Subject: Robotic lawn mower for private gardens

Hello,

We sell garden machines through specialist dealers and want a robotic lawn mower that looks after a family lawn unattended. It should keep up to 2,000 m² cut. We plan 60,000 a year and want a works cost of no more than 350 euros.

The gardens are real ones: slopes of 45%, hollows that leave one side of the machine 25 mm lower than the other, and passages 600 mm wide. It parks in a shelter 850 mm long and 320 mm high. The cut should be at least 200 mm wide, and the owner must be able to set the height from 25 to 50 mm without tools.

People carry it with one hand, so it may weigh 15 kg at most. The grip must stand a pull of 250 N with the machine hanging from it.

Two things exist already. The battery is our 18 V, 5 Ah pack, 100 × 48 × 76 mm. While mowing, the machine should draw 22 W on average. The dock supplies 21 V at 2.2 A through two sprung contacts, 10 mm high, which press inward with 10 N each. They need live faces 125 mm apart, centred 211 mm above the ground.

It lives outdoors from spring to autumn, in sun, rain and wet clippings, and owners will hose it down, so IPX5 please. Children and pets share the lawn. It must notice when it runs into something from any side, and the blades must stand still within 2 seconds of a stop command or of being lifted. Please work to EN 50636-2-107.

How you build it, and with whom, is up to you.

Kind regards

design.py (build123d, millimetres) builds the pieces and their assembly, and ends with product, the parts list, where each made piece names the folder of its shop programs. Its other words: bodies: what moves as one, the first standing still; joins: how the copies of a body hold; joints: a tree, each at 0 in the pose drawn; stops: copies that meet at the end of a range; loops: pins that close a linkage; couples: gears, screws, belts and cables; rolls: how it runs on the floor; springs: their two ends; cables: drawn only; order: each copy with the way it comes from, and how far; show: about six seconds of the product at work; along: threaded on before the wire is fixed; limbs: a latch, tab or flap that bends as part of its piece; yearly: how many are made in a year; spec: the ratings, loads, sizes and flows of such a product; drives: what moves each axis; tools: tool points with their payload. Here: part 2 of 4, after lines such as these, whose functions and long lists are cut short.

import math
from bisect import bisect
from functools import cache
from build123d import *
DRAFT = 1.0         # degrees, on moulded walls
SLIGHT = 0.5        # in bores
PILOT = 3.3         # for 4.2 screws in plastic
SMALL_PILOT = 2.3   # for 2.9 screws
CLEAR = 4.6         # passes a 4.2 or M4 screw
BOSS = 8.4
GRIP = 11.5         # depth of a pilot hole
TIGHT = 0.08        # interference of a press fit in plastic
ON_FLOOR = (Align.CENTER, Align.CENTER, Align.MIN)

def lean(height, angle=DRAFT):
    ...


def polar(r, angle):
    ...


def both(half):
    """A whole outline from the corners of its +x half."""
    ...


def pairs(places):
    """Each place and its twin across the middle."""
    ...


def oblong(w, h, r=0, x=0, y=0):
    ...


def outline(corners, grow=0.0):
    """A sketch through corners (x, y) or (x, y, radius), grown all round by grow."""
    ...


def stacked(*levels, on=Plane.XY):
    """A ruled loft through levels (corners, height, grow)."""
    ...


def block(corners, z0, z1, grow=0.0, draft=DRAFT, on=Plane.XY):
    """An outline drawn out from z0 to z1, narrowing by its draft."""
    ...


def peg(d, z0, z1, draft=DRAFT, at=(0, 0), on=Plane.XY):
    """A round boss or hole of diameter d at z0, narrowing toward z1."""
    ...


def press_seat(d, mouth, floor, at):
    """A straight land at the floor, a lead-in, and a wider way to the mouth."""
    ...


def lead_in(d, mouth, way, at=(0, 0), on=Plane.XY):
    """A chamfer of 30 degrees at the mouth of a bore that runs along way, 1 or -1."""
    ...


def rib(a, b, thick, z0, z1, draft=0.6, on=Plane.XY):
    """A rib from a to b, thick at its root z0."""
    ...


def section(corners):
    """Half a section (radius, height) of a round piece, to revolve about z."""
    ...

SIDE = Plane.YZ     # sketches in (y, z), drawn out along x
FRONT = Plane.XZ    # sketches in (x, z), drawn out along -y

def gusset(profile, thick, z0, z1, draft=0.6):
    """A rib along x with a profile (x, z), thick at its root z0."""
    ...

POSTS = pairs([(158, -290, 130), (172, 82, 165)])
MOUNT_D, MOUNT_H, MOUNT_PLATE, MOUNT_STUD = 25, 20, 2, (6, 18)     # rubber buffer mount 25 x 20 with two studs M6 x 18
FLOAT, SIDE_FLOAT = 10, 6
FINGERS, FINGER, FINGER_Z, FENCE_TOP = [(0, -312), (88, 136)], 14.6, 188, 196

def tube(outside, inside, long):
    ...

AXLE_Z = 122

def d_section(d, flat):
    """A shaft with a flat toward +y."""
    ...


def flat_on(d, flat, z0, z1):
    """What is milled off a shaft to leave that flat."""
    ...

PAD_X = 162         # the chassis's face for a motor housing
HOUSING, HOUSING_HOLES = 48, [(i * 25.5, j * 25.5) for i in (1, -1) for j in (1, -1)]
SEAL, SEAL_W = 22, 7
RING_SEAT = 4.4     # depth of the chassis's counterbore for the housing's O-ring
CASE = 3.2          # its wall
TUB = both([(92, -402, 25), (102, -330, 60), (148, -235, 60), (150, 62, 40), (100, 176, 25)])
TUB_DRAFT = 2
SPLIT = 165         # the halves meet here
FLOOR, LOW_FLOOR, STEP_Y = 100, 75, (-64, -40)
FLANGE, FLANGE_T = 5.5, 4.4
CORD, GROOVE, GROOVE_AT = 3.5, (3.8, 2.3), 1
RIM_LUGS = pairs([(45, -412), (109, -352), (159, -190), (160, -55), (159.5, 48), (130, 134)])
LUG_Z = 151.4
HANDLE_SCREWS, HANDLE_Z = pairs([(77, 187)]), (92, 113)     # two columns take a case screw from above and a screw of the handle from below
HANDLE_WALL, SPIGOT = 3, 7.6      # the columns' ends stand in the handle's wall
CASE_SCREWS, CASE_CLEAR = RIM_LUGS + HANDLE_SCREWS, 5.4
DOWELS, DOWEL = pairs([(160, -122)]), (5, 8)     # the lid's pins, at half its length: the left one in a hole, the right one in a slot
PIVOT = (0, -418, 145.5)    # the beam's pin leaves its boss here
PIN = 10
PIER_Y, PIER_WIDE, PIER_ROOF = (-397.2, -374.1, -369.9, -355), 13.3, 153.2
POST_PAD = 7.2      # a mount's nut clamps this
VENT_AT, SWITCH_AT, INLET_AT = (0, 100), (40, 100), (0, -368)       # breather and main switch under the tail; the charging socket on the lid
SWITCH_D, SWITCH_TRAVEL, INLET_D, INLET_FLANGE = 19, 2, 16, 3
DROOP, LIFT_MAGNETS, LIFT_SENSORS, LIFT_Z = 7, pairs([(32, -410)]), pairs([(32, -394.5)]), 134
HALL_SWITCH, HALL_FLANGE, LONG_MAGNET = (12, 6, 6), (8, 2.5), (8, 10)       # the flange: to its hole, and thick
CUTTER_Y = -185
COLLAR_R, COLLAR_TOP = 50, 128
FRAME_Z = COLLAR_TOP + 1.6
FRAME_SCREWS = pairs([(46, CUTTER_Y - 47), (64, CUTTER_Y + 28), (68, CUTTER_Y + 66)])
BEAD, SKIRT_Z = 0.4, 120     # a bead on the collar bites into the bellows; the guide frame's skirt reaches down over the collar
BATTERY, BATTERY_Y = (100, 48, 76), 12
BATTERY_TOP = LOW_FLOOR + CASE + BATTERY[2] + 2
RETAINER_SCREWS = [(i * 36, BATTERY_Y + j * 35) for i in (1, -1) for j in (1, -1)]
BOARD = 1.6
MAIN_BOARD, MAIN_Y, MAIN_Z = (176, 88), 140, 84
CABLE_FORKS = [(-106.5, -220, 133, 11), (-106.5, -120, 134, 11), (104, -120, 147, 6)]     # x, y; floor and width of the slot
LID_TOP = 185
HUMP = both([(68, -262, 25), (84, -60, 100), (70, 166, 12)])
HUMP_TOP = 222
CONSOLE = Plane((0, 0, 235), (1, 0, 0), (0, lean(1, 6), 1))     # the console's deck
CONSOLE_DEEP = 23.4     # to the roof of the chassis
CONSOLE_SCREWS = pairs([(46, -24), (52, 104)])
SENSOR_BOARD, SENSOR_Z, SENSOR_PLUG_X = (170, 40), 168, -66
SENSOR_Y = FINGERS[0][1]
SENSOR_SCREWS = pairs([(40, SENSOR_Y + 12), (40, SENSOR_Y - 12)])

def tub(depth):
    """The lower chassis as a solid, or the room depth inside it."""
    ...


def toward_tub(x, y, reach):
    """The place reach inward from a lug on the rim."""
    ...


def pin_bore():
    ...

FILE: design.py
def make_lower_chassis():
    inner, low, under, spigot_end = FLOOR + CASE, LOW_FLOOR + CASE, SPLIT - FLANGE_T, HANDLE_Z[1] - HANDLE_WALL + 0.2
    sides = [Plane((0, 0, AXLE_Z), (0, side, 0), (side, 0, 0)) for side in (1, -1)]
    nose = Plane(PIVOT, (1, 0, 0), (0, -1, 0))
    with BuildPart() as chassis:
        add([tub(0), block(TUB, SPLIT, under, FLANGE)])
        add([peg(BOSS + 0.6, SPLIT, LUG_Z, DRAFT, p) for p in RIM_LUGS] + [rib(toward_tub(*p, 1), toward_tub(*p, 12), 2.2, SPLIT, LUG_Z + 2) for p in RIM_LUGS])
        add([peg(11, SPLIT, LUG_Z + 3, DRAFT, p) + rib(toward_tub(*p, 1), toward_tub(*p, 12), 2.2, SPLIT, LUG_Z + 5) for p in DOWELS])
        add([peg(BOSS + 2.6, SPLIT, HANDLE_Z[1], 0.6, p) + peg(SPIGOT, HANDLE_Z[1], spigot_end, DRAFT, p) for p in HANDLE_SCREWS])
        add([rib((x + 2.6 * k, y - 1.5), (x + 10 * k, y - 15.5), 3, SPLIT, HANDLE_Z[1], SLIGHT) for x, y in HANDLE_SCREWS for k in (1, -1)])
        # ears and wells for the shell's posts
        ears = [((x, y), (x - math.copysign(45, x), y + (12 if y < 0 else -16))) for x, y, _ in POSTS]
        add([rib(*ear, 26, SPLIT, SPLIT - CASE) for ear in ears] + [peg(43 if z < SPLIT else 30, SPLIT, z - CASE, DRAFT, (x, y)) for x, y, z in POSTS])
        add([rib(*[(x, y + k) for x, y in ear], 2.2, SPLIT - 1, LUG_Z) for ear in ears for k in (-10.5, 10.5)] + [peg(13, z - 1, z - POST_PAD, DRAFT, (x, y)) for x, y, z in POSTS])
        # pads for the motor housings
        add([peg(57, 144, PAD_X, 0.6, on=side) for side in sides] + [peg(BOSS + 0.6, 144, PAD_X, DRAFT, p, side) for side in sides for p in HOUSING_HOLES])
        add([rib((u * 0.7, v * 0.7), (u * 0.95, v * 0.95), 2.2, 144, PAD_X - 1, on=side) for side in sides for u, v in HOUSING_HOLES])
        add([peg(18, -19, 0, DRAFT, on=nose), *[rib((s * 7, 0), (s * 24, 0), 2.4, -19, -6, on=nose) for s in (1, -1)]])
        add(tub(CASE), mode=Mode.SUBTRACT)
        add(block(TUB, SPLIT, SPLIT - GROOVE[1], GROOVE_AT + GROOVE[0] / 2) - block(TUB, SPLIT, SPLIT - 3, GROOVE_AT - GROOVE[0] / 2, -DRAFT), mode=Mode.SUBTRACT)
        add([peg(PILOT, SPLIT, LUG_Z, SLIGHT, p) for p in RIM_LUGS], mode=Mode.SUBTRACT)
        add([peg(PILOT, end, end + way * 26, SLIGHT, p) for p in HANDLE_SCREWS for end, way in ((SPLIT, -1), (spigot_end, 1))], mode=Mode.SUBTRACT)
        add([peg(DOWEL[0] + 0.2, SPLIT, LUG_Z, SLIGHT, DOWELS[0]), block(oblong(DOWEL[0] + 1.4, DOWEL[0] + 0.2, 2.4, *DOWELS[1]), SPLIT, LUG_Z, 0, SLIGHT)], mode=Mode.SUBTRACT)
        add([peg(43 - 2 * CASE, SPLIT, z, DRAFT, (x, y)) for x, y, z in POSTS if z < SPLIT], mode=Mode.SUBTRACT)
        add([peg(MOUNT_STUD[0] + 0.6, z - POST_PAD, z, SLIGHT, (x, y)) for x, y, z in POSTS], mode=Mode.SUBTRACT)
        add([peg(4, z - CASE, z, DRAFT, (x, y + 15)) for x, y, z in POSTS if z < SPLIT], mode=Mode.SUBTRACT)       # the wells drain
        add([peg(HOUSING + 0.4, 140, PAD_X, -0.5, on=side) + [peg(HOUSING + 4, PAD_X, PAD_X - RING_SEAT, 0, on=side), lead_in(HOUSING + 4, PAD_X, -1, on=side)] for side in sides], mode=Mode.SUBTRACT)
        add([peg(PILOT, PAD_X, PAD_X - 13.4, SLIGHT, p, side) for side in sides for p in HOUSING_HOLES], mode=Mode.SUBTRACT)
        # the pier for the beam's pin; under the boss its front pocket opens through the wall
        room = lambda y0, y1: oblong(PIER_WIDE, y1 - y0, 0, 0, (y0 + y1) / 2)
        add(block(room(PIER_Y[0] + 1.6, PIER_Y[3]), PIER_ROOF + CASE, inner, CASE, -0.6))
        lintel = block(oblong(20, 12, 0, 0, PIER_Y[0] - 6), PIER_ROOF, PIVOT[2] - 10, 0, 0.6)
        add([block(room(PIER_Y[0] - 8, PIER_Y[1]), PIER_ROOF, FLOOR, 0, -0.6) - lintel, block(room(*PIER_Y[2:]), PIER_ROOF, FLOOR, 0, -0.6)], mode=Mode.SUBTRACT)
        add([pin_bore(), peg(PIN + 1.2, 0, -0.6, 45, on=nose)], mode=Mode.SUBTRACT)
        # the collar for the cutter's bellows
        with Locations((0, CUTTER_Y)):
            add(peg(2 * (COLLAR_R + 4.2), FLOOR, COLLAR_TOP))
            add(peg(2 * (COLLAR_R + 0.5), FLOOR, COLLAR_TOP), mode=Mode.SUBTRACT)
            add(Solid.revolve(section([(COLLAR_R + r, COLLAR_TOP + z) for r, z in ((1.2, 0), (2.6, 0), (2.3, BEAD), (1.5, BEAD))]), 360, Axis.Z))
        ways = [(x, y, Vector(x, y - CUTTER_Y).normalized()) for x, y in FRAME_SCREWS]
        add([peg(BOSS + 0.8, inner, FRAME_Z, 0.6, p) for p in FRAME_SCREWS]
            + [rib((way.X * 53, CUTTER_Y + way.Y * 53), (x + way.X * 14, y + way.Y * 14), 2.2, inner, SKIRT_Z - 1.5) for x, y, way in ways])
        add([peg(PILOT, FRAME_Z, inner, SLIGHT, p) for p in FRAME_SCREWS], mode=Mode.SUBTRACT)
        # the battery's cradle and the retainer's columns
        w, d, _ = BATTERY
        add(block(oblong(w, d, 4, 0, BATTERY_Y), low, low + 20, 2.7, 0.6) - block(oblong(w, d, 4, 0, BATTERY_Y), low, low + 20, 0.2, -0.6))
        add([peg(12, low, BATTERY_TOP, DRAFT, p) for p in RETAINER_SCREWS])
        add([peg(7, LOW_FLOOR, BATTERY_TOP - GRIP - 2.5, 0.8, p) for p in RETAINER_SCREWS] + [peg(PILOT, BATTERY_TOP, BATTERY_TOP - GRIP, SLIGHT, p) for p in RETAINER_SCREWS], mode=Mode.SUBTRACT)
        # slotted posts for the main board
        edge = MAIN_BOARD[0] / 2
        add([block(oblong(6.4, 7, 1, s * (edge - 0.5), MAIN_Y), low, 135, 0, SLIGHT) + rib((s * (edge + 1.5), MAIN_Y), (s * (edge + 14), MAIN_Y), 2.2, low, 120) for s in (1, -1)])
        add([block(oblong(8, BOARD + 0.1, 0, s * (edge - 3.9), MAIN_Y), low, 136, 0, -SLIGHT) for s in (1, -1)], mode=Mode.SUBTRACT)
        add([rib((x, MAIN_Y - 6), (x, MAIN_Y + 6), 2.2, low, MAIN_Z) for x in (edge - 14, 14 - edge)])
        # forks that keep the cables clear of the cutter
        add([rib((x - wide / 2 - 4, y), (x + wide / 2 + 4, y), 2.8, inner, SPLIT - 6, SLIGHT) - block(oblong(wide, 6, 0, x, y), z, SPLIT, 0, -DRAFT) for x, y, z, wide in CABLE_FORKS])
        # a boss on a rib for each lift sensor, which the front wall keeps from turning
        for x, y in LIFT_SENSORS:
            boss = (x, y + HALL_FLANGE[0])
            add([peg(9.6, inner, LIFT_Z, 2.5, boss), rib((x, y - 4.8), boss, 2.4, inner, LIFT_Z, SLIGHT)])
            add([peg(SMALL_PILOT, LIFT_Z, LIFT_Z - 9, SLIGHT, boss), peg(5, FLOOR, LIFT_Z - 12, 2.5, boss)], mode=Mode.SUBTRACT)
        # ribs on the floor
        add([rib((-x, y), (x, y), 2.2, z - 1, z + 10) for x, y, z in ((96, -335, inner), (122, -280, inner), (143, -80, inner), (136, 72, low))])
        add([rib((s * x, y0), (s * x, y1), 2.2, z - 1, z + 9) for s in (1, -1) for x, y0, y1, z in ((20, -397, -280, inner), (100, -280, -80, inner), (70, -36, 72, low))])
        add([peg(12.2, LOW_FLOOR, low, 0, VENT_AT), peg(SWITCH_D + 0.2, LOW_FLOOR, low, 0, SWITCH_AT)], mode=Mode.SUBTRACT)
    return chassis.part


def make_rim_seal():
    path = outline(TUB, GROOVE_AT).outer_wire()
    with BuildPart() as seal:
        with BuildSketch(Plane(path @ 0, z_dir=path % 0)):
            Circle(CORD / 2)
        sweep(path=path)
    return seal.part


def on_console(x, y, z=0.0):
    return CONSOLE.from_local_coords((x, y, z))


def lid(depth):
    """The upper chassis as a solid, or the room depth inside it."""
    seat = [(p.Y, p.Z, 4) for p in (on_console(0, -52, -CONSOLE_DEEP), on_console(0, 200, -CONSOLE_DEEP))]
    with BuildPart() as piece:
        add(block(HUMP, LID_TOP - 10, HUMP_TOP + 5, -depth, 4))
        add(block([(-285, 170), (-215, HUMP_TOP, 30), (-64, HUMP_TOP, 8), *seat, (200, 160), (-285, 160)], -100, 100, -depth, 0, SIDE), mode=Mode.INTERSECT)
        add(block(TUB, SPLIT, LID_TOP - depth, -depth, TUB_DRAFT))
    return piece.part


def fence(x, y):
    """Ends the float of a finger of the shell; a buttress backs each end, and a slot in its side drains it."""
    room, end = oblong(FINGER + 2 * SIDE_FLOAT, FINGER + 2 * FLOAT, FINGER / 2, x, y), FINGER / 2 + FLOAT + 2
    buttresses = [Pos(x, y) * Rot(Z=a) * gusset([(end, LID_TOP), (end + 9, LID_TOP), (end + 9, LID_TOP + 1), (end, FENCE_TOP - 1)], 2.4, LID_TOP, FENCE_TOP) for a in (90, -90)]
    drain = block(oblong(8, 3, 0, x + FINGER / 2 + SIDE_FLOAT + 1.5, y), LID_TOP, FENCE_TOP, 0, -DRAFT)
    return block(room, LID_TOP, FENCE_TOP, 3.3, 0.6) + buttresses - [block(room, LID_TOP, FENCE_TOP, 0.2, -0.6), drain]


def make_upper_chassis():
    inner, (d, long) = LID_TOP - CASE, DOWEL
    with BuildPart() as chassis:
        add([lid(0), block(TUB, SPLIT, SPLIT + CASE, FLANGE)])
        add([peg(11, SPLIT, SPLIT + CASE, DRAFT, p) + rib(p, toward_tub(*p, 9), 10.6, SPLIT, SPLIT + CASE, DRAFT) for p in CASE_SCREWS + DOWELS])
        add(lid(CASE), mode=Mode.SUBTRACT)
        add([peg(CASE_CLEAR, SPLIT, SPLIT + CASE, 0, p) for p in CASE_SCREWS] + [peg(INLET_D + 0.2, inner, LID_TOP, 0, INLET_AT)], mode=Mode.SUBTRACT)
        add([Pos(*p, SPLIT) * Solid.revolve(section([(0, 0), (d / 2, 0), (d / 2 - 0.06, 2 - long), (1.2, -long), (0, -long)]), 360, Axis.Z) for p in DOWELS])
        add([fence(*p) for p in FINGERS])
        add(peg(STOP_SPRING[1] - 2 * STOP_SPRING[0] - 0.3, -CONSOLE_DEEP - 0.5, 3 - CONSOLE_DEEP, 10, STOP_MAGNET_AT, CONSOLE))      # the stop spring stands on this
        add([peg(6.4, inner, SENSOR_Z + BOARD, DRAFT, p) - peg(SMALL_PILOT, SENSOR_Z + BOARD, SENSOR_Z + 11, SLIGHT, p) for p in SENSOR_SCREWS])
        add([rib((s * 92, -280), (s * 92, 120), 2.2, inner + 1, inner - 9) for s in (1, -1)])
        add([rib((s * 92, v), (s * 146, v), 2.2, inner + 1, inner - 9) for s in (1, -1) for v in (-190, -100, 0)])
        top = MAIN_Z + MAIN_BOARD[1]
        forks = [(82, inner + 1), (-82, inner + 1), (12, LID_TOP + 10)]      # on the main board's upper edge: x, root
        slot = [(MAIN_Y + y, top + z) for y, z in both([(0.85, 0.5), (0.9, -2), (2.6, -5)])]
        add([rib((x, MAIN_Y - 6), (x, MAIN_Y + 6), 2.4, root, top - 5) for x, root in forks])
        add([block(slot, x - 3, x + 3, 0, 0, SIDE) for x, _ in forks], mode=Mode.SUBTRACT)
        add([peg(5.2, 185, 225, 0, tuple(on_console(u, v, -CONSOLE_DEEP - CASE / 2))) for u, v in CONSOLE_SCREWS], mode=Mode.SUBTRACT)
        add(block(oblong(60, 36, 6, 0, 62), 225, 190), mode=Mode.SUBTRACT)     # for the console's cable
    return chassis.part


def make_battery():
    with BuildPart() as battery:
        extrude(outline(oblong(*BATTERY[:2], 4)), BATTERY[2], dir=(0, 0, 1))
    return battery.part


def make_battery_retainer():
    with BuildPart() as retainer:
        places = [(x, y - BATTERY_Y) for x, y in RETAINER_SCREWS]
        add([block(oblong(84, 20, 4), 0, 3), *[block(oblong(18, 84, 6, s * 36), 0, 3) for s in (1, -1)]])
        add([rib((s * 36, -28), (s * 36, 28), 2, 2, 9) for s in (1, -1)] + [rib((-36, s * 8), (36, s * 8), 2, 2, 8.5) for s in (1, -1)])
        add([rib((u - 8, s * 8), (u + 8, -s * 8), 1.8, 2, 8) for u in (-18, 18) for s in (1, -1)])
        add([peg(CLEAR, 0, 3, 0, p) for p in places], mode=Mode.SUBTRACT)
    return retainer.part


HANDLE = both([(88, 175), (88, 209, 8), (74, 224, 10), (0, 226, 400)])
HANDLE_HOLE = both([(66, 150), (66, 197, 7), (0, 199, 400)])
HANDLE_SLOPE = ((205, HANDLE_Z[1]), (230, HANDLE_Z[0] + 6))      # y, z
# The slope has a row of sunken fields for the warning signs: how many, their pitch and depth, and the land between them
SIGNS, SIGN_PITCH, SIGN_DEEP, SIGN_LAND = 8, 18.5, 0.6, 1.2


def handle_body(depth):
    low, high = HANDLE_Z
    with BuildPart() as body:
        add(block(HANDLE, low - depth, high + 1, -depth, 2))
        add(block([(160, 80), (160, high), (*HANDLE_SLOPE[0], 8), HANDLE_SLOPE[1], (230, 80)], -95, 95, -depth, 0, SIDE), mode=Mode.INTERSECT)
        add(block(HANDLE_HOLE, low - depth - 1, high + 2, depth, -2), mode=Mode.SUBTRACT)
    return body.part


def make_handle():
    top, foot = (Vector(0, *p) for p in HANDLE_SLOPE)
    slope = Plane(top + (foot - top) * 0.39, (1, 0, 0), Vector(1, 0, 0).cross(foot - top))
    with BuildPart() as handle:
        add(handle_body(0))
        with Locations(slope), GridLocations(SIGN_PITCH, 0, SIGNS, 1):
            add(block(oblong(SIGN_PITCH - SIGN_LAND, 17, 1.5), 0.2, -SIGN_DEEP, 0.1, 35), mode=Mode.SUBTRACT)
        add(handle_body(HANDLE_WALL), mode=Mode.SUBTRACT)
        add([peg(SPIGOT + 0.3, HANDLE_Z[1] + 1, HANDLE_Z[1] - 4, 0, p) for p in HANDLE_SCREWS], mode=Mode.SUBTRACT)
    return handle.part


# ---------------------------------------------------------------- front beam and casters but for the wheels
SWIVELS = pairs([(170, -372)])
BEAM = both([(0, -421), (72, -421, 30), (162, -362), (174, -382), (79, -445, 54), (0, -445)])
BEAM_Z, BEAM_TOP, SWIVEL_TOP = 122, 147, 160
BEAM_BUSHES, BEAM_BUSH = 3, (12, PIN + 0.08, 15)      # the beam rocks on the pin with its bushes, and droops on them
BEAM_HUB = BEAM_BUSHES * BEAM_BUSH[2]
WAIST = BEAM_HUB - 3    # so far ahead of the boss the eye's bore is narrowest, and the beam droops about this place
WAIST_AT = (0, PIVOT[1] - WAIST, PIVOT[2])
HUB_PLANE = Plane(PIVOT, (1, 0, 0), (0, -1, 0))
ROCK = 5
ROD, ROD_BEND, ROD_TOP, ROD_KNEE, ROD_OUT, ROD_END = 8, 10, 165, 106, 39, 25
ROD_CHAMFER = 0.5
TRAIL, CASTER_R, CASTER_W = 30, 48, 52
BEARING_608 = (8, 12.5, 22, 7)      # bore, inner ring, outside, width
CASTER_SEAT = 14    # from the wheel's middle to each bearing
STAR = 1.2


def beam_slot(ahead, grow=0.0):
    """The eye's bore so far ahead of the boss: it opens upward behind the waist, and downward before it."""
    rise = math.copysign(lean(WAIST - ahead, DROOP), WAIST - ahead)
    with BuildSketch(HUB_PLANE.offset(ahead)) as slot:
        with Locations((0, rise / 2)):
            SlotCenterToCenter(abs(rise) + 0.1, BEAM_BUSH[0] + 0.2 + 2 * grow, rotation=90)
    return slot.sketch


def beam_eye():
    """Its wall follows the bore; its ends lean back where they swing toward the boss and the pin's head."""
    _, y, z = PIVOT
    rise, rear, front = lean(WAIST, DROOP), y - 0.2, y - BEAM_HUB
    wall = lambda high: both([(4, -9.2, 3), (9.2, -4, 3), (9.35, 0), (9.1, high + 4, 3), (4, high + 9.2, 3)])
    ends = [(rear, z - 20), (rear, z + rise / 2), (rear - lean(20 - rise / 2, DROOP), z + 20), (front, z + 20), (front, z), (front + lean(20, DROOP), z - 20)]
    with BuildPart() as eye:
        add(stacked((wall(rise), 0, 0), (wall(0), BEAM_HUB + 1, 0), on=HUB_PLANE))
        add(block(ends, -10, 10, 0, 0, SIDE), mode=Mode.INTERSECT)
    return eye.part


def make_front_beam():
    _, y, z = PIVOT
    bore, _, seat, wide = BEARING_608
    magnet_z = BEAM_TOP - LONG_MAGNET[1]
    with BuildPart() as beam:
        add([block(BEAM, z, BEAM_TOP), block(BEAM, z, BEAM_Z)])
        add(block(BEAM, BEAM_Z, BEAM_TOP - CASE, -2.4), mode=Mode.SUBTRACT)
        zigzag = [(12, -422.5), (34, -443.5), (56, -422.5), (79, -442), (92, -410.5), (119, -416), (125, -388.5), (150, -395.5)]
        add([rib((s * a[0], a[1]), (s * b[0], b[1]), 2.2, BEAM_TOP - 2, BEAM_Z + 3) for s in (1, -1) for a, b in zip(zigzag, zigzag[1:])])
        add(beam_eye())
        add([block(oblong(14, 14, 2, s * 45, -414.5), BEAM_TOP, BEAM_TOP - CASE, 0, 0) for s in (1, -1)])    # meet the chassis at the ends of the rock
        add([Pos(s * x, -421) * Rot(Z=90) * gusset([(-1, BEAM_TOP - 1), (13, BEAM_TOP - 1), (13, BEAM_TOP - 5), (-1, BEAM_Z + 2)], 2.2, BEAM_TOP - 1, BEAM_Z) for s in (1, -1) for x in (41, 49)])
        add([peg(seat + 6.4, z, end, DRAFT, p) for p in SWIVELS for end in (BEAM_Z, SWIVEL_TOP)])
        for p in SWIVELS:
            add([press_seat(seat - TIGHT, BEAM_Z, BEAM_Z + wide, p), press_seat(seat - TIGHT, SWIVEL_TOP, SWIVEL_TOP - wide, p), peg(seat - 1.3, BEAM_Z, SWIVEL_TOP, 0.8, p)], mode=Mode.SUBTRACT)
        loft([beam_slot(ahead) for ahead in (0, WAIST, BEAM_HUB)], ruled=True, mode=Mode.SUBTRACT)
        for p in LIFT_MAGNETS:      # open cups, which drain
            add([peg(13, z, BEAM_TOP, DRAFT, p), peg(13, z, magnet_z - 2.4, DRAFT, p), rib((p[0], p[1] - 5), (p[0], p[1] - 12), 2.6, BEAM_TOP, magnet_z - 2.4)])
            add([peg(LONG_MAGNET[0] + 0.1, magnet_z, BEAM_TOP, -SLIGHT, p), peg(3, magnet_z, magnet_z - 3, 0, p)], mode=Mode.SUBTRACT)
    return beam.part


def shoulder_section(head, high, shoulder, long, d, relief, end):
    """Half a shoulder screw with its head under z = 0: a relief lies between the shoulder and the thread of diameter d, which runs to end."""
    neck, c = round(d * 0.39, 2), d / 8
    return [(0, -high), (head / 2 - 0.6, -high), (head / 2, 0.8 - high), (head / 2, 0), (shoulder / 2, 0), (shoulder / 2, long), (neck, long),
            (neck, long + relief), (d / 2, long + relief), (d / 2, end - c), (d / 2 - c, end), (0, end)]


def shoulder_screw(profile, key):
    """key: its hexagon socket, across flats and deep."""
    with BuildPart() as screw:
        revolve(section(profile), Axis.Z)
        with BuildSketch(Plane.XY.offset(profile[0][1])):
            RegularPolygon(key[0] / 2, 6, major_radius=False)
        extrude(amount=key[1], mode=Mode.SUBTRACT)
    return screw.part


PIN_HEAD_Y = PIVOT[1] - BEAM_HUB - 0.2
PIN_LONG, PIN_RELIEF, PIN_THREAD = PIER_Y[2] + 0.2 - PIN_HEAD_Y, 2, 12      # the nut seats on the shoulder, and leaves the beam free
BEAM_PIN, BEAM_PIN_KEY = shoulder_section(16, 5, PIN, PIN_LONG, 8, PIN_RELIEF, PIN_LONG + PIN_THREAD), (6, 3.5)


def make_beam_pin():
    return shoulder_screw(BEAM_PIN, BEAM_PIN_KEY)


ROD_PATH = [(0, 0, ROD_TOP), (0, 0, ROD_KNEE), (ROD_OUT, 0, ROD_KNEE), (ROD_OUT, TRAIL, CASTER_R), (-ROD_END, TRAIL, CASTER_R)]
# A pin across the rod carries the swivel, another stops the wheel; a star washer shuts each pair of bearings in from the rod's end
ROD_PIN = (2.5, 12)
ROD_PINS = [Pos(Z=BEAM_Z - ROD_PIN[0] / 2) * Rot(Y=90), Pos(CASTER_SEAT + BEARING_608[3] + ROD_PIN[0] / 2, TRAIL, CASTER_R) * Rot(X=90)]


def make_caster_rod():
    with BuildPart() as rod:
        with BuildLine():
            FilletPolyline(*ROD_PATH, radius=ROD_BEND)
        with BuildSketch(Plane.XY.offset(ROD_TOP)):
            Circle(ROD / 2)
        sweep()
        chamfer([edge for face in rod.faces().filter_by(GeomType.PLANE) for edge in face.edges()], ROD_CHAMFER)
        add([place * peg(ROD_PIN[0], -ROD, ROD, 0) for place in ROD_PINS], mode=Mode.SUBTRACT)
    return rod.part


def make_spring_pin():
    d, long = ROD_PIN
    with BuildPart() as pin:
        Cylinder(d / 2, long)
        chamfer(pin.edges().filter_by(GeomType.CIRCLE), 0.25)
        add([peg(d - 1, -long, long, 0), block(oblong(0.3, d, 0, 0, -d / 2), -long, long, 0, 0)], mode=Mode.SUBTRACT)
    return pin.part


def make_caster_half():
    """Two of these, face to face, are a caster wheel."""
    r, w, seat = CASTER_R, CASTER_W / 2, (BEARING_608[2] - TIGHT) / 2
    with BuildPart() as half:
        revolve(section([(r - 3.4, 0), (r, 0), (r - 0.5, w * 0.45, 80), (r - 2.2, w - 1.5, 4), (seat + 3, w), (seat + 0.6, w), (seat, CASTER_SEAT + 5.5), (seat, CASTER_SEAT), (seat - 1.2, CASTER_SEAT), (seat - 1, 0),
                         (seat + 2.4, 0), (seat + 2.8, w - 3), (r - 5.2, w - 4.4, 1.5), (r - 3.7, w * 0.45)]), Axis.Z)
        with PolarLocations(0, 6):
            add(gusset([(seat + 1.5, 2), (r - 2.5, 2), (r - 2.6, w * 0.45), (r - 4.2, w - 3.2), (seat + 1.5, w - 2)], 2.1, w, 1))
        with PolarLocations(0, 24, 7.5):        # tread grooves
            add(gusset([(r + 1, 0), (r - 0.8, 0), (r - 1.3, w * 0.45), (r - 3, w - 1), (r + 1, w - 1)], 1.2, 0, w, -0.6), mode=Mode.SUBTRACT)
        add([peg(7, 0, w - 3.2, -0.5, polar(28, a)) for a in (30, 150, 210, 330)])
        add([peg(3, 0, -4, DRAFT, polar(28, a)) for a in (30, 210)])
        add([peg(3.1, 0, w - 4, SLIGHT, polar(28, a)) for a in (150, 330)], mode=Mode.SUBTRACT)
        add([peg(3.4, w, 3, DRAFT, polar(28, a)) for a in (30, 210)], mode=Mode.SUBTRACT)
    return half.part


def make_star_washer():
    with BuildPart() as washer:
        revolve(section([(ROD / 2, 0), (6, 0), (7.5, STAR - 0.3), (7.5, STAR), (5.5, 0.4), (ROD / 2, STAR)]), Axis.Z)
    return washer.part


# ---------------------------------------------------------------- cutter, about its spindle, at the highest cut
CUT, CUT_RANGE = 60, 40
BLADE, BLADE_HOLE, BLADE_EYE, BEVEL = (35, 18, 0.6), 6.4, 8, 20     # a standard mower blade
BLADE_R = 120 - BLADE[0] + BLADE_EYE
DISC_R, DISC_T, DISC_RIM_Z, DISC_Z = 101, 3, 62, 66
SHOULDER, SHOULDER_H = 6, 1.4
SPINDLE, SPINDLE_FLAT = 10, 9
HUB_Z = DISC_Z + DISC_T
HUB_D, HUB_T, HUB_NECK, HUB_H, HUB_SPIGOT, SET_Z = 44, 8, 22, 17, 16, 12.5
HUB_SCREWS = [polar(16, 30 + 120 * k) for k in range(3)]
SKID_BEARING = (45, 49.5, 58, 7)    # 6809
SKID_R, SKID_T, SKID_Z, SKID_HOLE, SKID_RIM = 102, 1.2, 51, 53, 2.5
SKID_DISH, SKID_FLAT = 3.5, (44, 58)      # its middle is raised, so that cap and screws lie above the face that meets the ground
SKID_TOP = SKID_Z + SKID_DISH + SKID_T
SKID_SCREWS = [polar(36, 90 + 120 * k) for k in range(3)]
ACCESS, ACCESS_HOLE = [polar(BLADE_R, 30 + 120 * k) for k in range(3)], 11      # the blades' screws pass through these
CAP_Z, CAP_SUNK = SKID_Z + 1.5, 2.6
CUP_Z, CUP_FLOOR, CUP_R = 88, 98, 33
BLADE_MOTOR = (57, 64)
BLADE_MOTOR_HOLES = [polar(20, 90 * k) for k in range(4)]
GUARD_R, GUARD_T, GUARD_RIM, GUARD_SCREWS = 112, 2.6, 12, [polar(22, 45 + 90 * k) for k in range(4)]
GUIDE_Y, GUIDE_X = 63, 30       # from the spindle
ARM_Z, ARM_TOP = 174, 198
FRAME_TOP = FRAME_Z + 3.4
BRIDGE_Z = 200
LEGS = pairs([(52, GUIDE_Y + 6)])
MODULE, GEAR_TEETH, PINION_TEETH, GEAR_Z, GEAR_W = 1, 36, 18, 205.5, 8
HEIGHT_MOTOR_Y = GUIDE_Y + MODULE * (GEAR_TEETH + PINION_TEETH) / 2
HEIGHT_MOTOR_HOLES = [polar(11, 45 + 90 * k) for k in range(4)]
LEAD, LEAD_PITCH, JOURNAL = 8, 1.25, 6
LEAD_ENDS = (FRAME_TOP - 7, FRAME_TOP, BRIDGE_Z - 0.2, GEAR_Z + GEAR_W)     # foot, both shoulders, top
GUIDE_ROD, GUIDE_ROD_Z, GUIDE_ROD_LONG = 8, 120, 90
GUIDE_SEAT, GUIDE_SLOT = 10, (GUIDE_ROD + 1.4, GUIDE_ROD + 0.25)      # two bushes run on the left rod; the right one only keeps the cup from turning, in a slot

GUIDE_BUSH = (GUIDE_SEAT + TIGHT, GUIDE_ROD + 0.08, 6)       # oversize as sold, and its bore as fitted
HOME_AT, SMALL_MAGNET = (22, 43), (6, 3)


def make_blade():
    long, wide, t = BLADE
    ground = (t - 0.1) / lean(1, BEVEL)
    with BuildPart() as blade:
        extrude(outline(oblong(long, wide, 1, long / 2 - BLADE_EYE)), t, dir=(0, 0, 1))
        add([block([(s * wide / 2, 0.1), (s * wide / 2, t), (s * (wide / 2 - ground), t)], -BLADE_EYE, long, 0, 0, SIDE) for s in (1, -1)], mode=Mode.SUBTRACT)
        Hole(BLADE_HOLE / 2)
    return blade.part


BLADE_THREAD_Z = SHOULDER_H + 1.2
BLADE_SCREW, BLADE_SCREW_KEY = shoulder_section(10, 2.4, SHOULDER, SHOULDER_H, 4, BLADE_THREAD_Z - SHOULDER_H, SHOULDER_H + 8), (3, 2)


def make_blade_screw():
    return shoulder_screw(BLADE_SCREW, BLADE_SCREW_KEY)


def make_blade_disc():
    pad = CUT + SHOULDER_H
    with BuildPart() as disc:
        revolve(section([(HUB_SPIGOT / 2 + 0.05, DISC_Z), (48, DISC_Z, 40), (76, DISC_RIM_Z, 40), (DISC_R, DISC_RIM_Z), (DISC_R - 0.1, DISC_RIM_Z + DISC_T + 2), (DISC_R - 2.2, DISC_RIM_Z + DISC_T + 2),
                         (DISC_R - 2.4, DISC_RIM_Z + DISC_T), (76, DISC_RIM_Z + DISC_T, 40), (48, HUB_Z, 40), (HUB_SPIGOT / 2 + 0.05, HUB_Z)]), Axis.Z)
        ring = SKID_BEARING[0] / 2
        revolve(section([(ring + 0.15, DISC_Z), (ring + 0.25, SKID_TOP + SKID_BEARING[3]), (ring + 2, SKID_TOP + SKID_BEARING[3]), (ring + 2.2, DISC_Z)]), Axis.Z)
        with PolarLocations(BLADE_R, 3, 30):
            add([peg(10.5, DISC_RIM_Z, pad + 11), peg(10.5, DISC_RIM_Z, pad), rib((-30, 0), (-4, 0), 2, DISC_RIM_Z + 2.5, pad + 8)])
            add(peg(5, pad, pad + 9.5, 0), mode=Mode.SUBTRACT)
        add([peg(CLEAR - 0.2, DISC_Z, HUB_Z, 0, p) for p in HUB_SCREWS], mode=Mode.SUBTRACT)
    return disc.part


def make_disc_hub():
    c, r = 0.5, SPINDLE / 2
    with BuildPart() as hub:
        revolve(section([(r, -DISC_T), (HUB_SPIGOT / 2 - c, -DISC_T), (HUB_SPIGOT / 2, c - DISC_T), (HUB_SPIGOT / 2, 0), (HUB_D / 2, 0), (HUB_D / 2, HUB_T - c), (HUB_D / 2 - c, HUB_T),
                         (HUB_NECK / 2, HUB_T), (HUB_NECK / 2, HUB_H - c), (HUB_NECK / 2 - c, HUB_H), (r + c, HUB_H), (r, HUB_H - c)]), Axis.Z)
        add([peg(4, 0, HUB_T, 0, p) for p in HUB_SCREWS] + [peg(5, 0, -HUB_NECK, 0, (0, SET_Z), FRONT)], mode=Mode.SUBTRACT)
    return hub.part


def make_disc_cap():
    """Carries the skid plate's bearing; its three screws clamp the disc to the hub."""
    r = (SKID_BEARING[0] + TIGHT) / 2
    with BuildPart() as cap:
        revolve(section([(0, CAP_Z), (r + 2.2, CAP_Z, 1.2), (r + 2.3, SKID_TOP), (r, SKID_TOP), (r, SKID_TOP + SKID_BEARING[3]), (r - 0.2, DISC_Z), (r - 2.4, DISC_Z), (r - 2.7, CAP_Z + 3), (0, CAP_Z + 3)]), Axis.Z)
        add([peg(9.4, CAP_Z + 2, DISC_Z, DRAFT, p) + peg(12, CAP_Z + 2, CAP_Z + CAP_SUNK + 2.4, DRAFT, p) for p in HUB_SCREWS])
        add([peg(CLEAR - 0.2, CAP_Z, DISC_Z, -0.5, p) + peg(8.3, CAP_Z, CAP_Z + CAP_SUNK, DRAFT, p) for p in HUB_SCREWS], mode=Mode.SUBTRACT)
    return cap.part


def make_skid_carrier():
    """The skid plate shuts the bearing's outer ring in under its lip."""
    r, wide = SKID_BEARING[2] / 2 + 0.06, SKID_BEARING[3]
    with BuildPart() as carrier:
        revolve(section([(r + 0.5, 0), (r + 3, 0), (r + 2.8, wide + 2.2), (r - 2, wide + 2.2), (r - 2, wide), (r, wide), (r, 0.5)]), Axis.Z)
        with PolarLocations(36, 3, 90):
            add([peg(6.4, 0, wide + 2.2), rib((-5, 0), (-1.5, 0), 3, 0, wide + 2.2)])
            add(peg(SMALL_PILOT, 0, wide + 2.2, SLIGHT), mode=Mode.SUBTRACT)
    return carrier.part


def skid_line(lift, start, reach=0.0):
    """One face of the skid plate, from a radius to its raised rim."""
    knee, (near, far) = SKID_R - 7 - lift * lean(1, 10), (r + lift * lean(1, 7) for r in SKID_FLAT)
    return [(start, lift + SKID_DISH), (near, lift + SKID_DISH, 8 + lift), (far, lift, 8 - lift), (knee, lift, 8 - lift), (SKID_R + reach, lift + (SKID_R + reach - knee) * SKID_RIM / 7)]


def make_skid_plate():
    with BuildPart() as plate:
        revolve(section(skid_line(0, SKID_HOLE / 2) + skid_line(SKID_T, SKID_HOLE / 2)[::-1]), Axis.Z)
        add([peg(3.2, 0, SKID_DISH + SKID_T, 0, p) for p in SKID_SCREWS] + [peg(ACCESS_HOLE, 0, SKID_T + SKID_RIM, 0, p) for p in ACCESS], mode=Mode.SUBTRACT)
    return plate.part


def make_blade_motor():
    d, long = BLADE_MOTOR
    with BuildPart() as motor:
        revolve(section([(SPINDLE / 2, 0), (d / 2, 0, 1), (d / 2, long - 4, 3), (10, long - 4), (9, long), (0, long), (0, 50), (SPINDLE / 2, 50)]), Axis.Z)
        add([peg(4, 0, 8, 0, p) for p in BLADE_MOTOR_HOLES], mode=Mode.SUBTRACT)
    return motor.part


def make_blade_shaft():
    """Its flat stops short of the end, so that the hub stays on even if its set screw slackens."""
    with BuildPart() as shaft:
        add(peg(SPINDLE, 50, HUB_Z - CUP_FLOOR, 0))
        add(flat_on(SPINDLE, SPINDLE_FLAT, *[HUB_Z + SET_Z + z - CUP_FLOOR for z in (-3, 3)]), mode=Mode.SUBTRACT)
    return shaft.part


def make_motor_cup():
    guides, floor = pairs([(GUIDE_X, GUIDE_Y)]), CUP_FLOOR - 3
    widest = CUP_R + lean(ARM_Z - CUP_Z, 0.6)
    with BuildPart() as cup:
        add([peg(2 * widest, ARM_Z, CUP_Z, 0.6), peg(2 * widest, ARM_Z, ARM_TOP, 0.6)])
        add(block(both([(26, 15), (GUIDE_X + 7.5, GUIDE_Y - 3, 6), (GUIDE_X + 4, GUIDE_Y + 6, 4)]), ARM_Z, ARM_Z + 3))
        add([peg(14.4, ARM_Z, ARM_TOP, 0.6, p) for p in [*guides, (0, GUIDE_Y)]] + [peg(10, ARM_Z, ARM_TOP, 0.6, HOME_AT)])
        add([rib(a, b, 2.6, ARM_Z, ARM_TOP) for a, b in (guides, ((0, 30), (0, GUIDE_Y)), *[((x / 2, 27), (x, y)) for x, y in guides])])
        add(block([(-50, ARM_Z + 3), (-5, ARM_Z + 3), (20, ARM_TOP + 1), (-50, ARM_TOP + 1)], -40, 40, 0, 0, SIDE), mode=Mode.SUBTRACT)
        add(peg(BLADE_MOTOR[0] + 2.6, CUP_FLOOR, ARM_TOP, -0.6), mode=Mode.SUBTRACT)
        add(peg(2 * CUP_R - 5.6, CUP_Z, floor) - peg(SEAL + 5, CUP_Z, floor, -DRAFT), mode=Mode.SUBTRACT)
        add([peg(6.4, floor, CUP_Z, DRAFT, p) for p in GUARD_SCREWS])
        add([peg(SMALL_PILOT, CUP_Z, floor + 0.8, SLIGHT, p) for p in GUARD_SCREWS], mode=Mode.SUBTRACT)
        add([peg(SEAL, CUP_Z, floor, 0), lead_in(SEAL, CUP_Z, 1), peg(15, floor, CUP_FLOOR, 0), *[peg(CLEAR - 0.2, floor, CUP_FLOOR, 0, p) for p in BLADE_MOTOR_HOLES]], mode=Mode.SUBTRACT)
        for end, way in ((ARM_Z, 1), (ARM_TOP, -1)):
            add([peg(GUIDE_SEAT, end, end + way * GUIDE_BUSH[2], 0, guides[0]), lead_in(GUIDE_SEAT, end, way, guides[0])], mode=Mode.SUBTRACT)
        add([peg(GUIDE_ROD + 1.3, ARM_TOP, ARM_Z, DRAFT, guides[0]), block(oblong(*GUIDE_SLOT, 3.8, *guides[1]), ARM_Z, ARM_TOP, 0, -SLIGHT)], mode=Mode.SUBTRACT)
        add([peg(SMALL_MAGNET[0] + 0.1, ARM_TOP, ARM_TOP - SMALL_MAGNET[1], 0, HOME_AT), peg(5, ARM_Z, ARM_TOP - 5.5, DRAFT, HOME_AT)], mode=Mode.SUBTRACT)
        add([peg(LEAD + 1, ARM_Z, ARM_Z + 12, 0, (0, GUIDE_Y)), peg(LEAD + 0.8, ARM_TOP, ARM_Z + 11, DRAFT, (0, GUIDE_Y))], mode=Mode.SUBTRACT)
    return cup.part


def make_disc_guard():
    """Keeps clippings off the bellows; a notch in its rim lets a key reach the hub's set screw."""
    r, t = GUARD_R, GUARD_T
    with BuildPart() as guard:
        revolve(section([(15, 0), (r, 0, 7), (r + 1, -GUARD_RIM), (r + 1.2 - t, -GUARD_RIM), (r + 0.2 - t, -t, 7 - t), (15, -t)]), Axis.Z)
        with PolarLocations(0, 12, 15):
            add(gusset([(56, -1), (56, 6), (r - 8, 0), (r - 8, -1)], 1.9, -1, 6))
        add([peg(3.2, 0, -t, 0, p) for p in GUARD_SCREWS] + [block(oblong(14, 16, 0, 0, r), -t, -GUARD_RIM, 0, -3)], mode=Mode.SUBTRACT)
    return guard.part


CUFF = 8
FOLD_R, FOLD_WALL, FOLDS = (38, 48.5), 3.4, 4


def make_bellows():
    """A cuff on the motor cup, folds, and a flange on the chassis's collar."""
    low, (r0, r1) = CUP_Z + CUFF + 2, FOLD_R
    pitch = (COLLAR_TOP - low) / FOLDS
    folds = [p for k in range(FOLDS) for p in ((r0, low + k * pitch), (r1, low + (k + 0.5) * pitch))]
    outside = [(CUP_R + 2, CUP_Z), (CUP_R + 2, low - 1.5), *folds[1:], (r0, COLLAR_TOP - 1), (COLLAR_R - 2, COLLAR_TOP), (COLLAR_R + 3.6, COLLAR_TOP)]
    inside = [(CUP_R, CUP_Z), (CUP_R, low - 0.3), *[(r - FOLD_WALL, z) for r, z in folds[1:]], (r0 - FOLD_WALL, COLLAR_TOP - 0.5), (r0 - 1, COLLAR_TOP + 0.3), (COLLAR_R - 2, FRAME_Z), (COLLAR_R + 3.6, FRAME_Z)]
    with BuildPart() as bellows:
        revolve(section(outside + inside[::-1]), Axis.Z)
    return bellows.part


def make_guide_frame():
    screws, guides = [(x, y - CUTTER_Y) for x, y in FRAME_SCREWS], pairs([(GUIDE_X, GUIDE_Y)])
    with BuildPart() as frame:
        add(block(both([(0, -61, 60), (55, -57, 10), (61, 0, 60), (73, 22, 8), (76, GUIDE_Y + 15, 8)]), FRAME_Z, FRAME_TOP))
        revolve(section([(COLLAR_R + r, z) for r, z in ((4, FRAME_Z), (4.15, SKIRT_Z + 1), (4.8, SKIRT_Z), (6.8, SKIRT_Z), (7, FRAME_Z))]), Axis.Z)     # centres the frame, and keeps it flat on the seal
        add(peg(2 * COLLAR_R - 6, FRAME_Z, FRAME_TOP, 0), mode=Mode.SUBTRACT)
        add([peg(14, FRAME_Z, GUIDE_ROD_Z - 2.5, DRAFT, p) for p in guides] + [peg(14, FRAME_Z, LEAD_ENDS[0], DRAFT, (0, GUIDE_Y))])
        add([peg(12, FRAME_TOP, BRIDGE_Z, DRAFT, p) for p in LEGS])
        for x, y in LEGS:
            add(Pos(x, y) * Rot(Z=-90) * gusset([(3, FRAME_TOP), (34, FRAME_TOP), (4, BRIDGE_Z - 6)], 2.8, FRAME_TOP, BRIDGE_Z, SLIGHT))
            add(rib((x * 0.93, y + 2), (x * 0.4, y + 6), 2.6, FRAME_TOP, BRIDGE_Z - 12, 0.5))
        add([peg(7, FRAME_Z, BRIDGE_Z - GRIP - 2.5, 0.8, p) for p in LEGS] + [peg(PILOT, BRIDGE_Z, BRIDGE_Z - GRIP, SLIGHT, p) for p in LEGS], mode=Mode.SUBTRACT)
        add([press_seat(GUIDE_ROD - TIGHT, FRAME_TOP, GUIDE_ROD_Z, p) for p in guides] + [peg(JOURNAL + 0.2, FRAME_TOP, LEAD_ENDS[0], 0, (0, GUIDE_Y))], mode=Mode.SUBTRACT)
        add([peg(CLEAR, FRAME_Z, FRAME_TOP, 0, p) for p in screws], mode=Mode.SUBTRACT)
    return frame.part


def make_guide_bridge():
    guides, top, rod_top = pairs([(GUIDE_X, GUIDE_Y)]), BRIDGE_Z + 3, GUIDE_ROD_Z + GUIDE_ROD_LONG
    plan = both([(32, 36, 5), (60, GUIDE_Y - 4, 6), (60, GUIDE_Y + 15, 6), (16, HEIGHT_MOTOR_Y + 17, 10)])
    with BuildPart() as bridge:
        add(block(plan, BRIDGE_Z, top + 6))
        add(block(plan, top, top + 6, -2.2, -DRAFT), mode=Mode.SUBTRACT)
        add([peg(13.6, top, rod_top + 2.5, DRAFT, p) for p in guides])
        add([press_seat(GUIDE_ROD - TIGHT / 2, BRIDGE_Z, rod_top, p) for p in guides], mode=Mode.SUBTRACT)
        add([peg(JOURNAL + 0.2, BRIDGE_Z, top, 0, (0, GUIDE_Y)), peg(16.1, BRIDGE_Z, top, 0, (0, HEIGHT_MOTOR_Y))], mode=Mode.SUBTRACT)
        add([peg(3.2, BRIDGE_Z, top, 0, (x, y + HEIGHT_MOTOR_Y)) for x, y in HEIGHT_MOTOR_HOLES] + [peg(CLEAR, BRIDGE_Z, top, 0, p) for p in LEGS], mode=Mode.SUBTRACT)
        add(block(oblong(*HALL_SWITCH[:2], 1, *HOME_AT), BRIDGE_Z, top, 0.03, 0), mode=Mode.SUBTRACT)
    return bridge.part


def make_height_screw():
    """M8 between two journals; the upper one is knurled for the gear."""
    foot, low, high, top = LEAD_ENDS
    r, c = JOURNAL / 2, 0.5
    with BuildPart() as screw:
        revolve(section([(0, foot), (r - c, foot), (r, foot + c), (r, low), (LEAD / 2 - c, low), (LEAD / 2, low + c), (LEAD / 2, high - c), (LEAD / 2 - c, high), (r, high), (r, top - c), (r - c, top), (0, top)]), Axis.Z)
    return screw.part


def gear_outline(teeth, backlash=0.15):
    """Involute teeth of 20 degrees; the first points along +x."""
    pitch = MODULE * teeth / 2
    base, tip, root = pitch * math.cos(math.radians(20)), pitch + MODULE, pitch - 1.25 * MODULE
    involute = lambda r: math.degrees(math.tan(a := math.acos(min(base / r, 1))) - a)
    half = lambda r: 90 / teeth - math.degrees(backlash / 4 / pitch) + involute(pitch) - involute(r)
    start, edges = max(base, root), []
    for k in range(teeth):
        a = 360 * k / teeth
        flanks = [[polar(r, a + s * half(r)) for r in (start, pitch, tip)] for s in (-1, 1)]
        feet = [polar(root, a - half(start)), polar(root, a + half(start)), polar(root, a + 360 / teeth - half(start))]
        edges += [Edge.make_three_point_arc(*flank) for flank in flanks] + [Edge.make_line(flanks[0][2], flanks[1][2]), Edge.make_line(*feet[1:])]
        edges += [Edge.make_line(foot, flank[0]) for foot, flank in zip(feet, flanks) if start > root]
    return Face(Wire(edges))


def make_height_gear():
    with BuildPart() as gear:
        extrude(gear_outline(GEAR_TEETH), GEAR_W, dir=(0, 0, 1))
        revolve(section([(5.6, GEAR_W), (5.8, 3), (14, 3), (14.2, GEAR_W)]), Axis.Z, mode=Mode.SUBTRACT)
        add(peg(9.6, GEAR_W, GEAR_W + 1.6))      # stops on the screw's end
        add([peg(JOURNAL - TIGHT, 0, GEAR_W, 0), lead_in(JOURNAL - TIGHT, 0, 1), peg(3, GEAR_W, GEAR_W + 2, 0)], mode=Mode.SUBTRACT)
    return gear.part


def make_height_pinion():
    with BuildPart() as pinion:
        extrude(Rot(Z=180 / PINION_TEETH - 90) * gear_outline(PINION_TEETH), GEAR_W, dir=(0, 0, 1))
        extrude(d_section(6 - TIGHT, 5.5 - TIGHT), GEAR_W, dir=(0, 0, 1), mode=Mode.SUBTRACT)
    return pinion.part


def make_height_motor():
    with BuildPart() as motor:
        revolve(section([(0, -72), (10, -72, 1), (10, -65), (13.85, -65, 1), (13.85, -27), (14, -27), (14, 0), (8, 0), (8, 2), (3, 2), (3, -10), (0, -10)]), Axis.Z)
        add([peg(3, 0, -5, 0, p) for p in HEIGHT_MOTOR_HOLES], mode=Mode.SUBTRACT)
    return motor.part


def make_height_motor_shaft():
    with BuildPart() as shaft:
        add(Pos(Z=-10) * rod(6, 26))
        add(flat_on(6, 5.5, GEAR_Z - BRIDGE_Z, 16), mode=Mode.SUBTRACT)     # the pinion stops at the flat's end
    return shaft.part


# ---------------------------------------------------------------- console; z = 0 is its deck
DECK = both([(54, -40, 14), (64, 92, 200), (60, 188, 16)])
DECK_WALL, DECK_DEEP, DECK_CHAMFER = 2.5, 22, 2
BAY_Y = 118         # the sealed bay ends here; the stop button's magnet works through its wall
BAY = both([*DECK[:2], (63, BAY_Y + DECK_WALL, 4)])
GLASS = both([(0, -29, 200), (38, -26, 7), (46, 98, 14), (28, 118, 8)])
GLASS_T = 2
DECK_SEAM, SEAM_DEEP = both([(45, -35, 8), (55, 101, 12), (28, 126, 8)]), 0.5      # a fine groove round the glass
DISPLAY, DISPLAY_Y = (69, 50, 3.5), 10      # 2.8 inch, 57 x 43 active
START, START_Y = (37, 12), 50
KEY_WEB, KEY_BEAD = 0.8, 0.4       # the glass presses the bead down, by 0.3 over its glue
KNOB_Y, KNOB_R, KNOB_TOP_R, KNOB_Z, KNOB_TOP = 86, 20, 13.5, 3.5, 18
LIGHT_RING = (21, 16.5, 1.4)
ENCODER_Z, ENCODER_BUSH, ENCODER_RING = -4, 7, 1.5       # its nut draws the encoder against a boss, which holds its O-ring
CONSOLE_BOARD, CONSOLE_BOARD_Y, CONSOLE_BOARD_Z = (84, 76), 79, -12.1
CONSOLE_PLUG_Y, DISPLAY_PLUG_X = 64, -20
CONSOLE_BOARD_SCREWS = pairs([(36, 47), (36, 100)])
STOP = both([(41, 123, 7), (45.5, 132, 7), (40, 161, 7), (32, 166, 7)])
STOP_FACE = both([(34, 127, 4), (37.5, 133.5, 4), (32.5, 157, 4), (27, 161, 4)])
STOP_TOP, STOP_BEVEL = 12, 5
# The button is a lever through an opening of the deck; its trunnions lie in two forks behind it, which washers shut
STOP_HINGE, STOP_SWING, TRUNNION, STOP_ARM = (178, -8.5), 5, 4.5, 30.5
STOP_SCREWS, STOP_SEAT = pairs([(39.2, STOP_HINGE[0])]), STOP_HINGE[1] - TRUNNION / 2 - 0.15
STOP_FOOT = round((STOP_HINGE[0] - STOP[0][1]) * math.sin(math.radians(STOP_SWING)) - CONSOLE_DEEP, 1)
# At rest the magnet's middle is 2 over two Hall switches in the bay, which answer to one pole only. They let go after about 1.4 of its 4.3 of travel, and from 2 on the field is reversed.
STOP_MAGNET_AT, STOP_SENSORS = (0, 129, -10.5), pairs([(2.7, 115)])
STOP_SPRING = (0.6, 7.6, CONSOLE_DEEP + STOP_MAGNET_AT[2])     # wire, outside, fitted length; it bears on the magnet, and so keeps it in


def make_console():
    under, (y, z), r = -DECK_WALL, STOP_HINGE, TRUNNION / 2 + 0.15
    with BuildPart() as console:
        add(stacked((DECK, -DECK_DEEP, 0), (DECK, -DECK_CHAMFER, -lean(DECK_DEEP)), (DECK, 0, -lean(DECK_DEEP) - DECK_CHAMFER)))
        add(block(DECK, -DECK_DEEP, under, -DECK_WALL), mode=Mode.SUBTRACT)
        add(rib((-62, BAY_Y + 1), (62, BAY_Y + 1), 2.4, under, -DECK_DEEP))
        add([peg(BOSS, under, -CONSOLE_DEEP, DRAFT, p) - peg(PILOT, -CONSOLE_DEEP, under - 1, SLIGHT, p) for p in CONSOLE_SCREWS])
        for places, seat in ((CONSOLE_BOARD_SCREWS, CONSOLE_BOARD_Z + BOARD), (STOP_SCREWS, STOP_SEAT)):
            add([peg(6.4, under, seat, DRAFT, p) for p in places])
            add([peg(SMALL_PILOT, seat, -1.6, SLIGHT, p) for p in places], mode=Mode.SUBTRACT)
        notch = block([(y - r - 0.1, STOP_SEAT - 1), (y + r + 0.1, STOP_SEAT - 1), (y + r, z + r, 2), (y - r, z + r, 2)], -40, 40, 0, 0, SIDE)
        add([rib((x, y - 7), (x, y + 8.5), 2.4, under, STOP_SEAT) - notch for x in (STOP_ARM + 1.4, -STOP_ARM - 1.4)])
        add(Pos(Y=-0.3) * block(STOP, 0, under, 0.9, 0), mode=Mode.SUBTRACT)
        add(block(DECK_SEAM, 0, -SEAM_DEEP, 0.5, 10) - block(DECK_SEAM, 0, -SEAM_DEEP, -0.5, -10), mode=Mode.SUBTRACT)
        add(peg(15, under, ENCODER_Z, DRAFT, (0, KNOB_Y)))
        add([peg(ENCODER_BUSH + 0.2, 0, ENCODER_Z, 0, (0, KNOB_Y)), peg(10.9, ENCODER_Z, ENCODER_Z + 0.77 * ENCODER_RING, DRAFT, (0, KNOB_Y))], mode=Mode.SUBTRACT)
        add(block(oblong(*DISPLAY[:2], 1, 0, DISPLAY_Y), 0, under, 0.6), mode=Mode.SUBTRACT)
        add([block(oblong(*START, 2, 0, START_Y), 0, -KEY_WEB, 3.2), block(oblong(*START, 2, 0, START_Y), 0, under, 0.3)], mode=Mode.SUBTRACT)
    return console.part


def make_console_gasket():
    with BuildPart() as gasket:
        extrude(outline(BAY, 1.5), 2, dir=(0, 0, 1))
        extrude(outline(BAY, -4), 2, dir=(0, 0, 1), mode=Mode.SUBTRACT)
    return gasket.part


def dish_drain():
    """The dish round the jog wheel drains downhill through this groove."""
    return block(oblong(4, 16, 0, 0, KNOB_Y + 27), 0, 0.7, 0, 5)


def make_console_glass():
    with BuildPart() as glass:
        add(stacked((GLASS, 0, 0), (GLASS, 1, -0.05), (GLASS, GLASS_T, -1)))
        with Locations((0, KNOB_Y)):        # the dish round the jog wheel
            add(Solid.revolve(section([(21.5, 0), (28, 0), (27.5, GLASS_T), (25.5, GLASS_T + 1.6), (24, GLASS_T + 1.6), (21.6, 1)]), 360, Axis.Z))
            add(peg(43, 0, GLASS_T + 2, -30), mode=Mode.SUBTRACT)
        add(block(oblong(*START, 2, 0, START_Y), 0, 4, 0.4, -DRAFT), mode=Mode.SUBTRACT)
        add(dish_drain(), mode=Mode.SUBTRACT)
    return glass.part


def make_start_key():
    """A rubber key on a web with a sealing bead, which the glass clamps."""
    cap = oblong(*START, 2)
    with BuildPart() as key:
        add([block(cap, -KEY_WEB, 0, 3, 0), stacked((cap, 0, 0), (cap, 3.5, -0.2), (cap, 4.5, -1.2))])
        add(block(cap, 0, KEY_BEAD, 2.6, 30) - block(cap, 0, KEY_BEAD, 1.3, -30))
        add(block(cap, -KEY_WEB, 2.2, -1.2), mode=Mode.SUBTRACT)
        add(peg(4.4, 2.2, CONSOLE_BOARD_Z + BOARD + 5.25))     # stops just over the 5 mm switch
    return key.part


def make_jog_wheel():
    with BuildPart() as knob:
        revolve(section([(0, KNOB_TOP), (KNOB_TOP_R, KNOB_TOP, 1.5), (KNOB_TOP_R + 3.5, KNOB_Z + 3.5), (KNOB_R, KNOB_Z + 2), (KNOB_R + 0.1, KNOB_Z), (KNOB_TOP_R + 2.4, KNOB_Z), (KNOB_TOP_R - 1.6, KNOB_TOP - 3), (0, KNOB_TOP - 3)]), Axis.Z)
        with PolarLocations(0, 8):      # grip ribs
            add(gusset([(KNOB_TOP_R - 0.2, KNOB_TOP - 3), (KNOB_TOP_R + 2.2, KNOB_TOP - 3.6), (KNOB_R - 1, KNOB_Z + 2), (KNOB_TOP_R + 3, KNOB_Z + 2)], 2.4, KNOB_Z, KNOB_TOP, DRAFT))
        add(peg(10.4, KNOB_TOP - 3, 10))
        extrude(Pos(Z=10) * d_section(6 - 0.06, 4.5 - 0.06), 6, dir=(0, 0, 1), mode=Mode.SUBTRACT)
        add(Pos(Z=KNOB_TOP - 1.2) * tube(LIGHT_RING[0] + 0.4, LIGHT_RING[1] - 0.1, 2), mode=Mode.SUBTRACT)
    return knob.part


def make_light_ring():
    return tube(*LIGHT_RING)


def make_stop_button():
    under, (y, z), front = STOP_TOP - DECK_WALL, STOP_HINGE, STOP[0][1]
    (d, long), at, low = LONG_MAGNET, STOP_MAGNET_AT, STOP_MAGNET_AT[2]
    with BuildPart() as hollow:
        add(stacked((STOP, z, -2), (STOP, STOP_TOP - STOP_BEVEL - 1.2, -2.5), (STOP_FACE, under, -0.9)))
        add(peg(d + 4, z, under, -0.6, at), mode=Mode.SUBTRACT)
    with BuildPart() as button:
        add(stacked((STOP, z, 0.3), (STOP, STOP_TOP - STOP_BEVEL, -0.3), (STOP_FACE, STOP_TOP, 0)))
        add(block(oblong(2 * STOP_ARM, 18, 0, 0, y - 6), z, z + 2.5))
        add([rib((x, y - 14), (x, y + 2.5), 2.2, z, z + 4.5) for x in (STOP_ARM - 1.6, 0, 1.6 - STOP_ARM)])
        add([peg(TRUNNION, s * (STOP_ARM - 3), s * (STOP_ARM + 5.2), 0, STOP_HINGE, SIDE) for s in (1, -1)])
        add([rib((s * 43, front + 11), (s * 50, front + 11), 2.4, z, -DECK_WALL) for s in (1, -1)])      # at rest these lie under the deck
        add(hollow.part, mode=Mode.SUBTRACT)
        add([rib((x - 4, front + 0.85), (x + 4, front + 0.85), 2.1, z, STOP_FOOT) for x in (24, -24)])      # pressed home, these stand on the chassis
        add(peg(d + 4, z, low - 3, 0.6, at))
        add([peg(d + 0.5, low - 3, low + long, 0.8, at), peg(d - 1.4, low + long, under - 3, DRAFT, at)], mode=Mode.SUBTRACT)
    return button.part


def make_stop_spring():
    wire, outside, long = STOP_SPRING
    return tube(outside, outside - 2 * wire, long)


def make_encoder():
    with BuildPart() as body:
        add([block(oblong(12, 13.2), -6.5, 0, 0, 0), peg(ENCODER_BUSH, 0, 7, 0)])
        add(peg(6, 7, -3, 0), mode=Mode.SUBTRACT)
    return body.part


def make_encoder_shaft():
    with BuildPart() as shaft:
        add(peg(6, -3, 20, 0))
        add(flat_on(6, 4.5, 10, 20), mode=Mode.SUBTRACT)
    return shaft.part


def slab(size, holes=()):
    with BuildPart() as piece:
        extrude(outline(oblong(*size[:2], 1)), size[2] if len(size) > 2 else BOARD, dir=(0, 0, 1))
        for x, y in holes:
            with Locations((x, y)):
                Hole(1.6)
    return piece.part


def make_main_board():
    return slab(MAIN_BOARD)


def make_sensor_board():
    return slab(SENSOR_BOARD, [(x, y - SENSOR_Y) for x, y in SENSOR_SCREWS])


def make_console_board():
    with BuildPart() as board:
        add(slab(CONSOLE_BOARD, [(x, y - CONSOLE_BOARD_Y) for x, y in CONSOLE_BOARD_SCREWS]))
        add([block(oblong(2.8, 1.5, 0, 0, KNOB_Y - CONSOLE_BOARD_Y + s * 5.6), 0, BOARD, 0, 0) for s in (1, -1)], mode=Mode.SUBTRACT)    # for the encoder's lugs
    return board.part


# ---------------------------------------------------------------- standard parts
def screw(d, long, head, high, point=0.0):
    """A pan or button head screw; with point, one that forms its thread in plastic."""
    tip = [(d * 0.1, -long), (d / 2, point - long)] if point else [(d * 0.39, -long), (d / 2, d * 0.12 - long)]
    with BuildPart() as piece:
        revolve(section([(0, -long), *tip, (d / 2, 0), (head / 2, 0), (head / 2, high * (0.58 if point else 0.2)), (head * (0.33 if point else 0.25), high), (0, high)]), Axis.Z)
        with BuildSketch(Plane.XY.offset(high)):
            RegularPolygon(d * 0.33, 6, major_radius=False)
        extrude(amount=-high * 0.6, mode=Mode.SUBTRACT)
    return piece.part


def ring_pair(sizes):
    """The inner and the outer ring of a ball bearing."""
    bore, between, outside, wide = sizes
    return tube(between, bore, wide), tube(outside, between, wide)


def o_ring(bore, cord):
    with BuildPart() as ring:
        Torus((bore + cord) / 2, cord / 2)
    return ring.part


def rod(d, long):
    with BuildPart() as piece:
        Cylinder(d / 2, long, align=ON_FLOOR)
        chamfer(piece.edges().filter_by(GeomType.CIRCLE), min(d, long) / 12)
    return piece.part


def insert(d, long):
    with BuildPart() as piece:
        add(peg(d + 1, 0, -long, 0))
        Hole(d / 2)
    return piece.part


def set_screw(d, long):
    with BuildPart() as piece:
        revolve(section([(0, -long), (d * 0.38, -long), (d / 2, d * 0.12 - long), (d / 2, 0), (0, 0)]), Axis.Z)
        with BuildSketch():
            RegularPolygon(d / 4, 6, major_radius=False)
        extrude(amount=-long * 0.4, mode=Mode.SUBTRACT)
    return piece.part


def lock_nut(d, flats, high):
    with BuildPart() as nut:
        with BuildSketch():
            RegularPolygon(flats / 2, 6, major_radius=False)
        extrude(amount=high * 0.74)
        add(peg(flats * 0.94, high * 0.74, high, 20))
        Hole(d / 2)
    return nut.part


def thin_nut(d, flats, high):
    with BuildPart() as nut:
        with BuildSketch():
            RegularPolygon(flats / 2, 6, major_radius=False)
            Circle(d / 2, mode=Mode.SUBTRACT)
        extrude(amount=high)
    return nut.part


# The breather, the main switch and the charging socket seat on z = 0, outside the chassis, and their threads point to -z.
def make_breather():
    with BuildPart() as piece:
        with BuildSketch():
            RegularPolygon(7.5, 6, major_radius=False)
        extrude(amount=3.5)
        add([peg(12, 0, -8, 0), peg(15, 3.5, 6, 2)])
        add(peg(7.5, -8, 1, 0), mode=Mode.SUBTRACT)
    return piece.part


def make_main_switch():
    with BuildPart() as switch:
        revolve(section([(0, -32), (8.5, -32), (8.5, -14), (SWITCH_D / 2, -14), (SWITCH_D / 2, 0), (11, 0), (11, 1), (9.5, 2), (7, 2), (7, -4 - SWITCH_TRAVEL), (0, -4 - SWITCH_TRAVEL)]), Axis.Z)
    return switch.part


def make_main_switch_button():
    with BuildPart() as button:
        revolve(section([(0, -4), (7, -4), (7, 1.5, 0.5), (0, 1.5)]), Axis.Z)
    return button.part
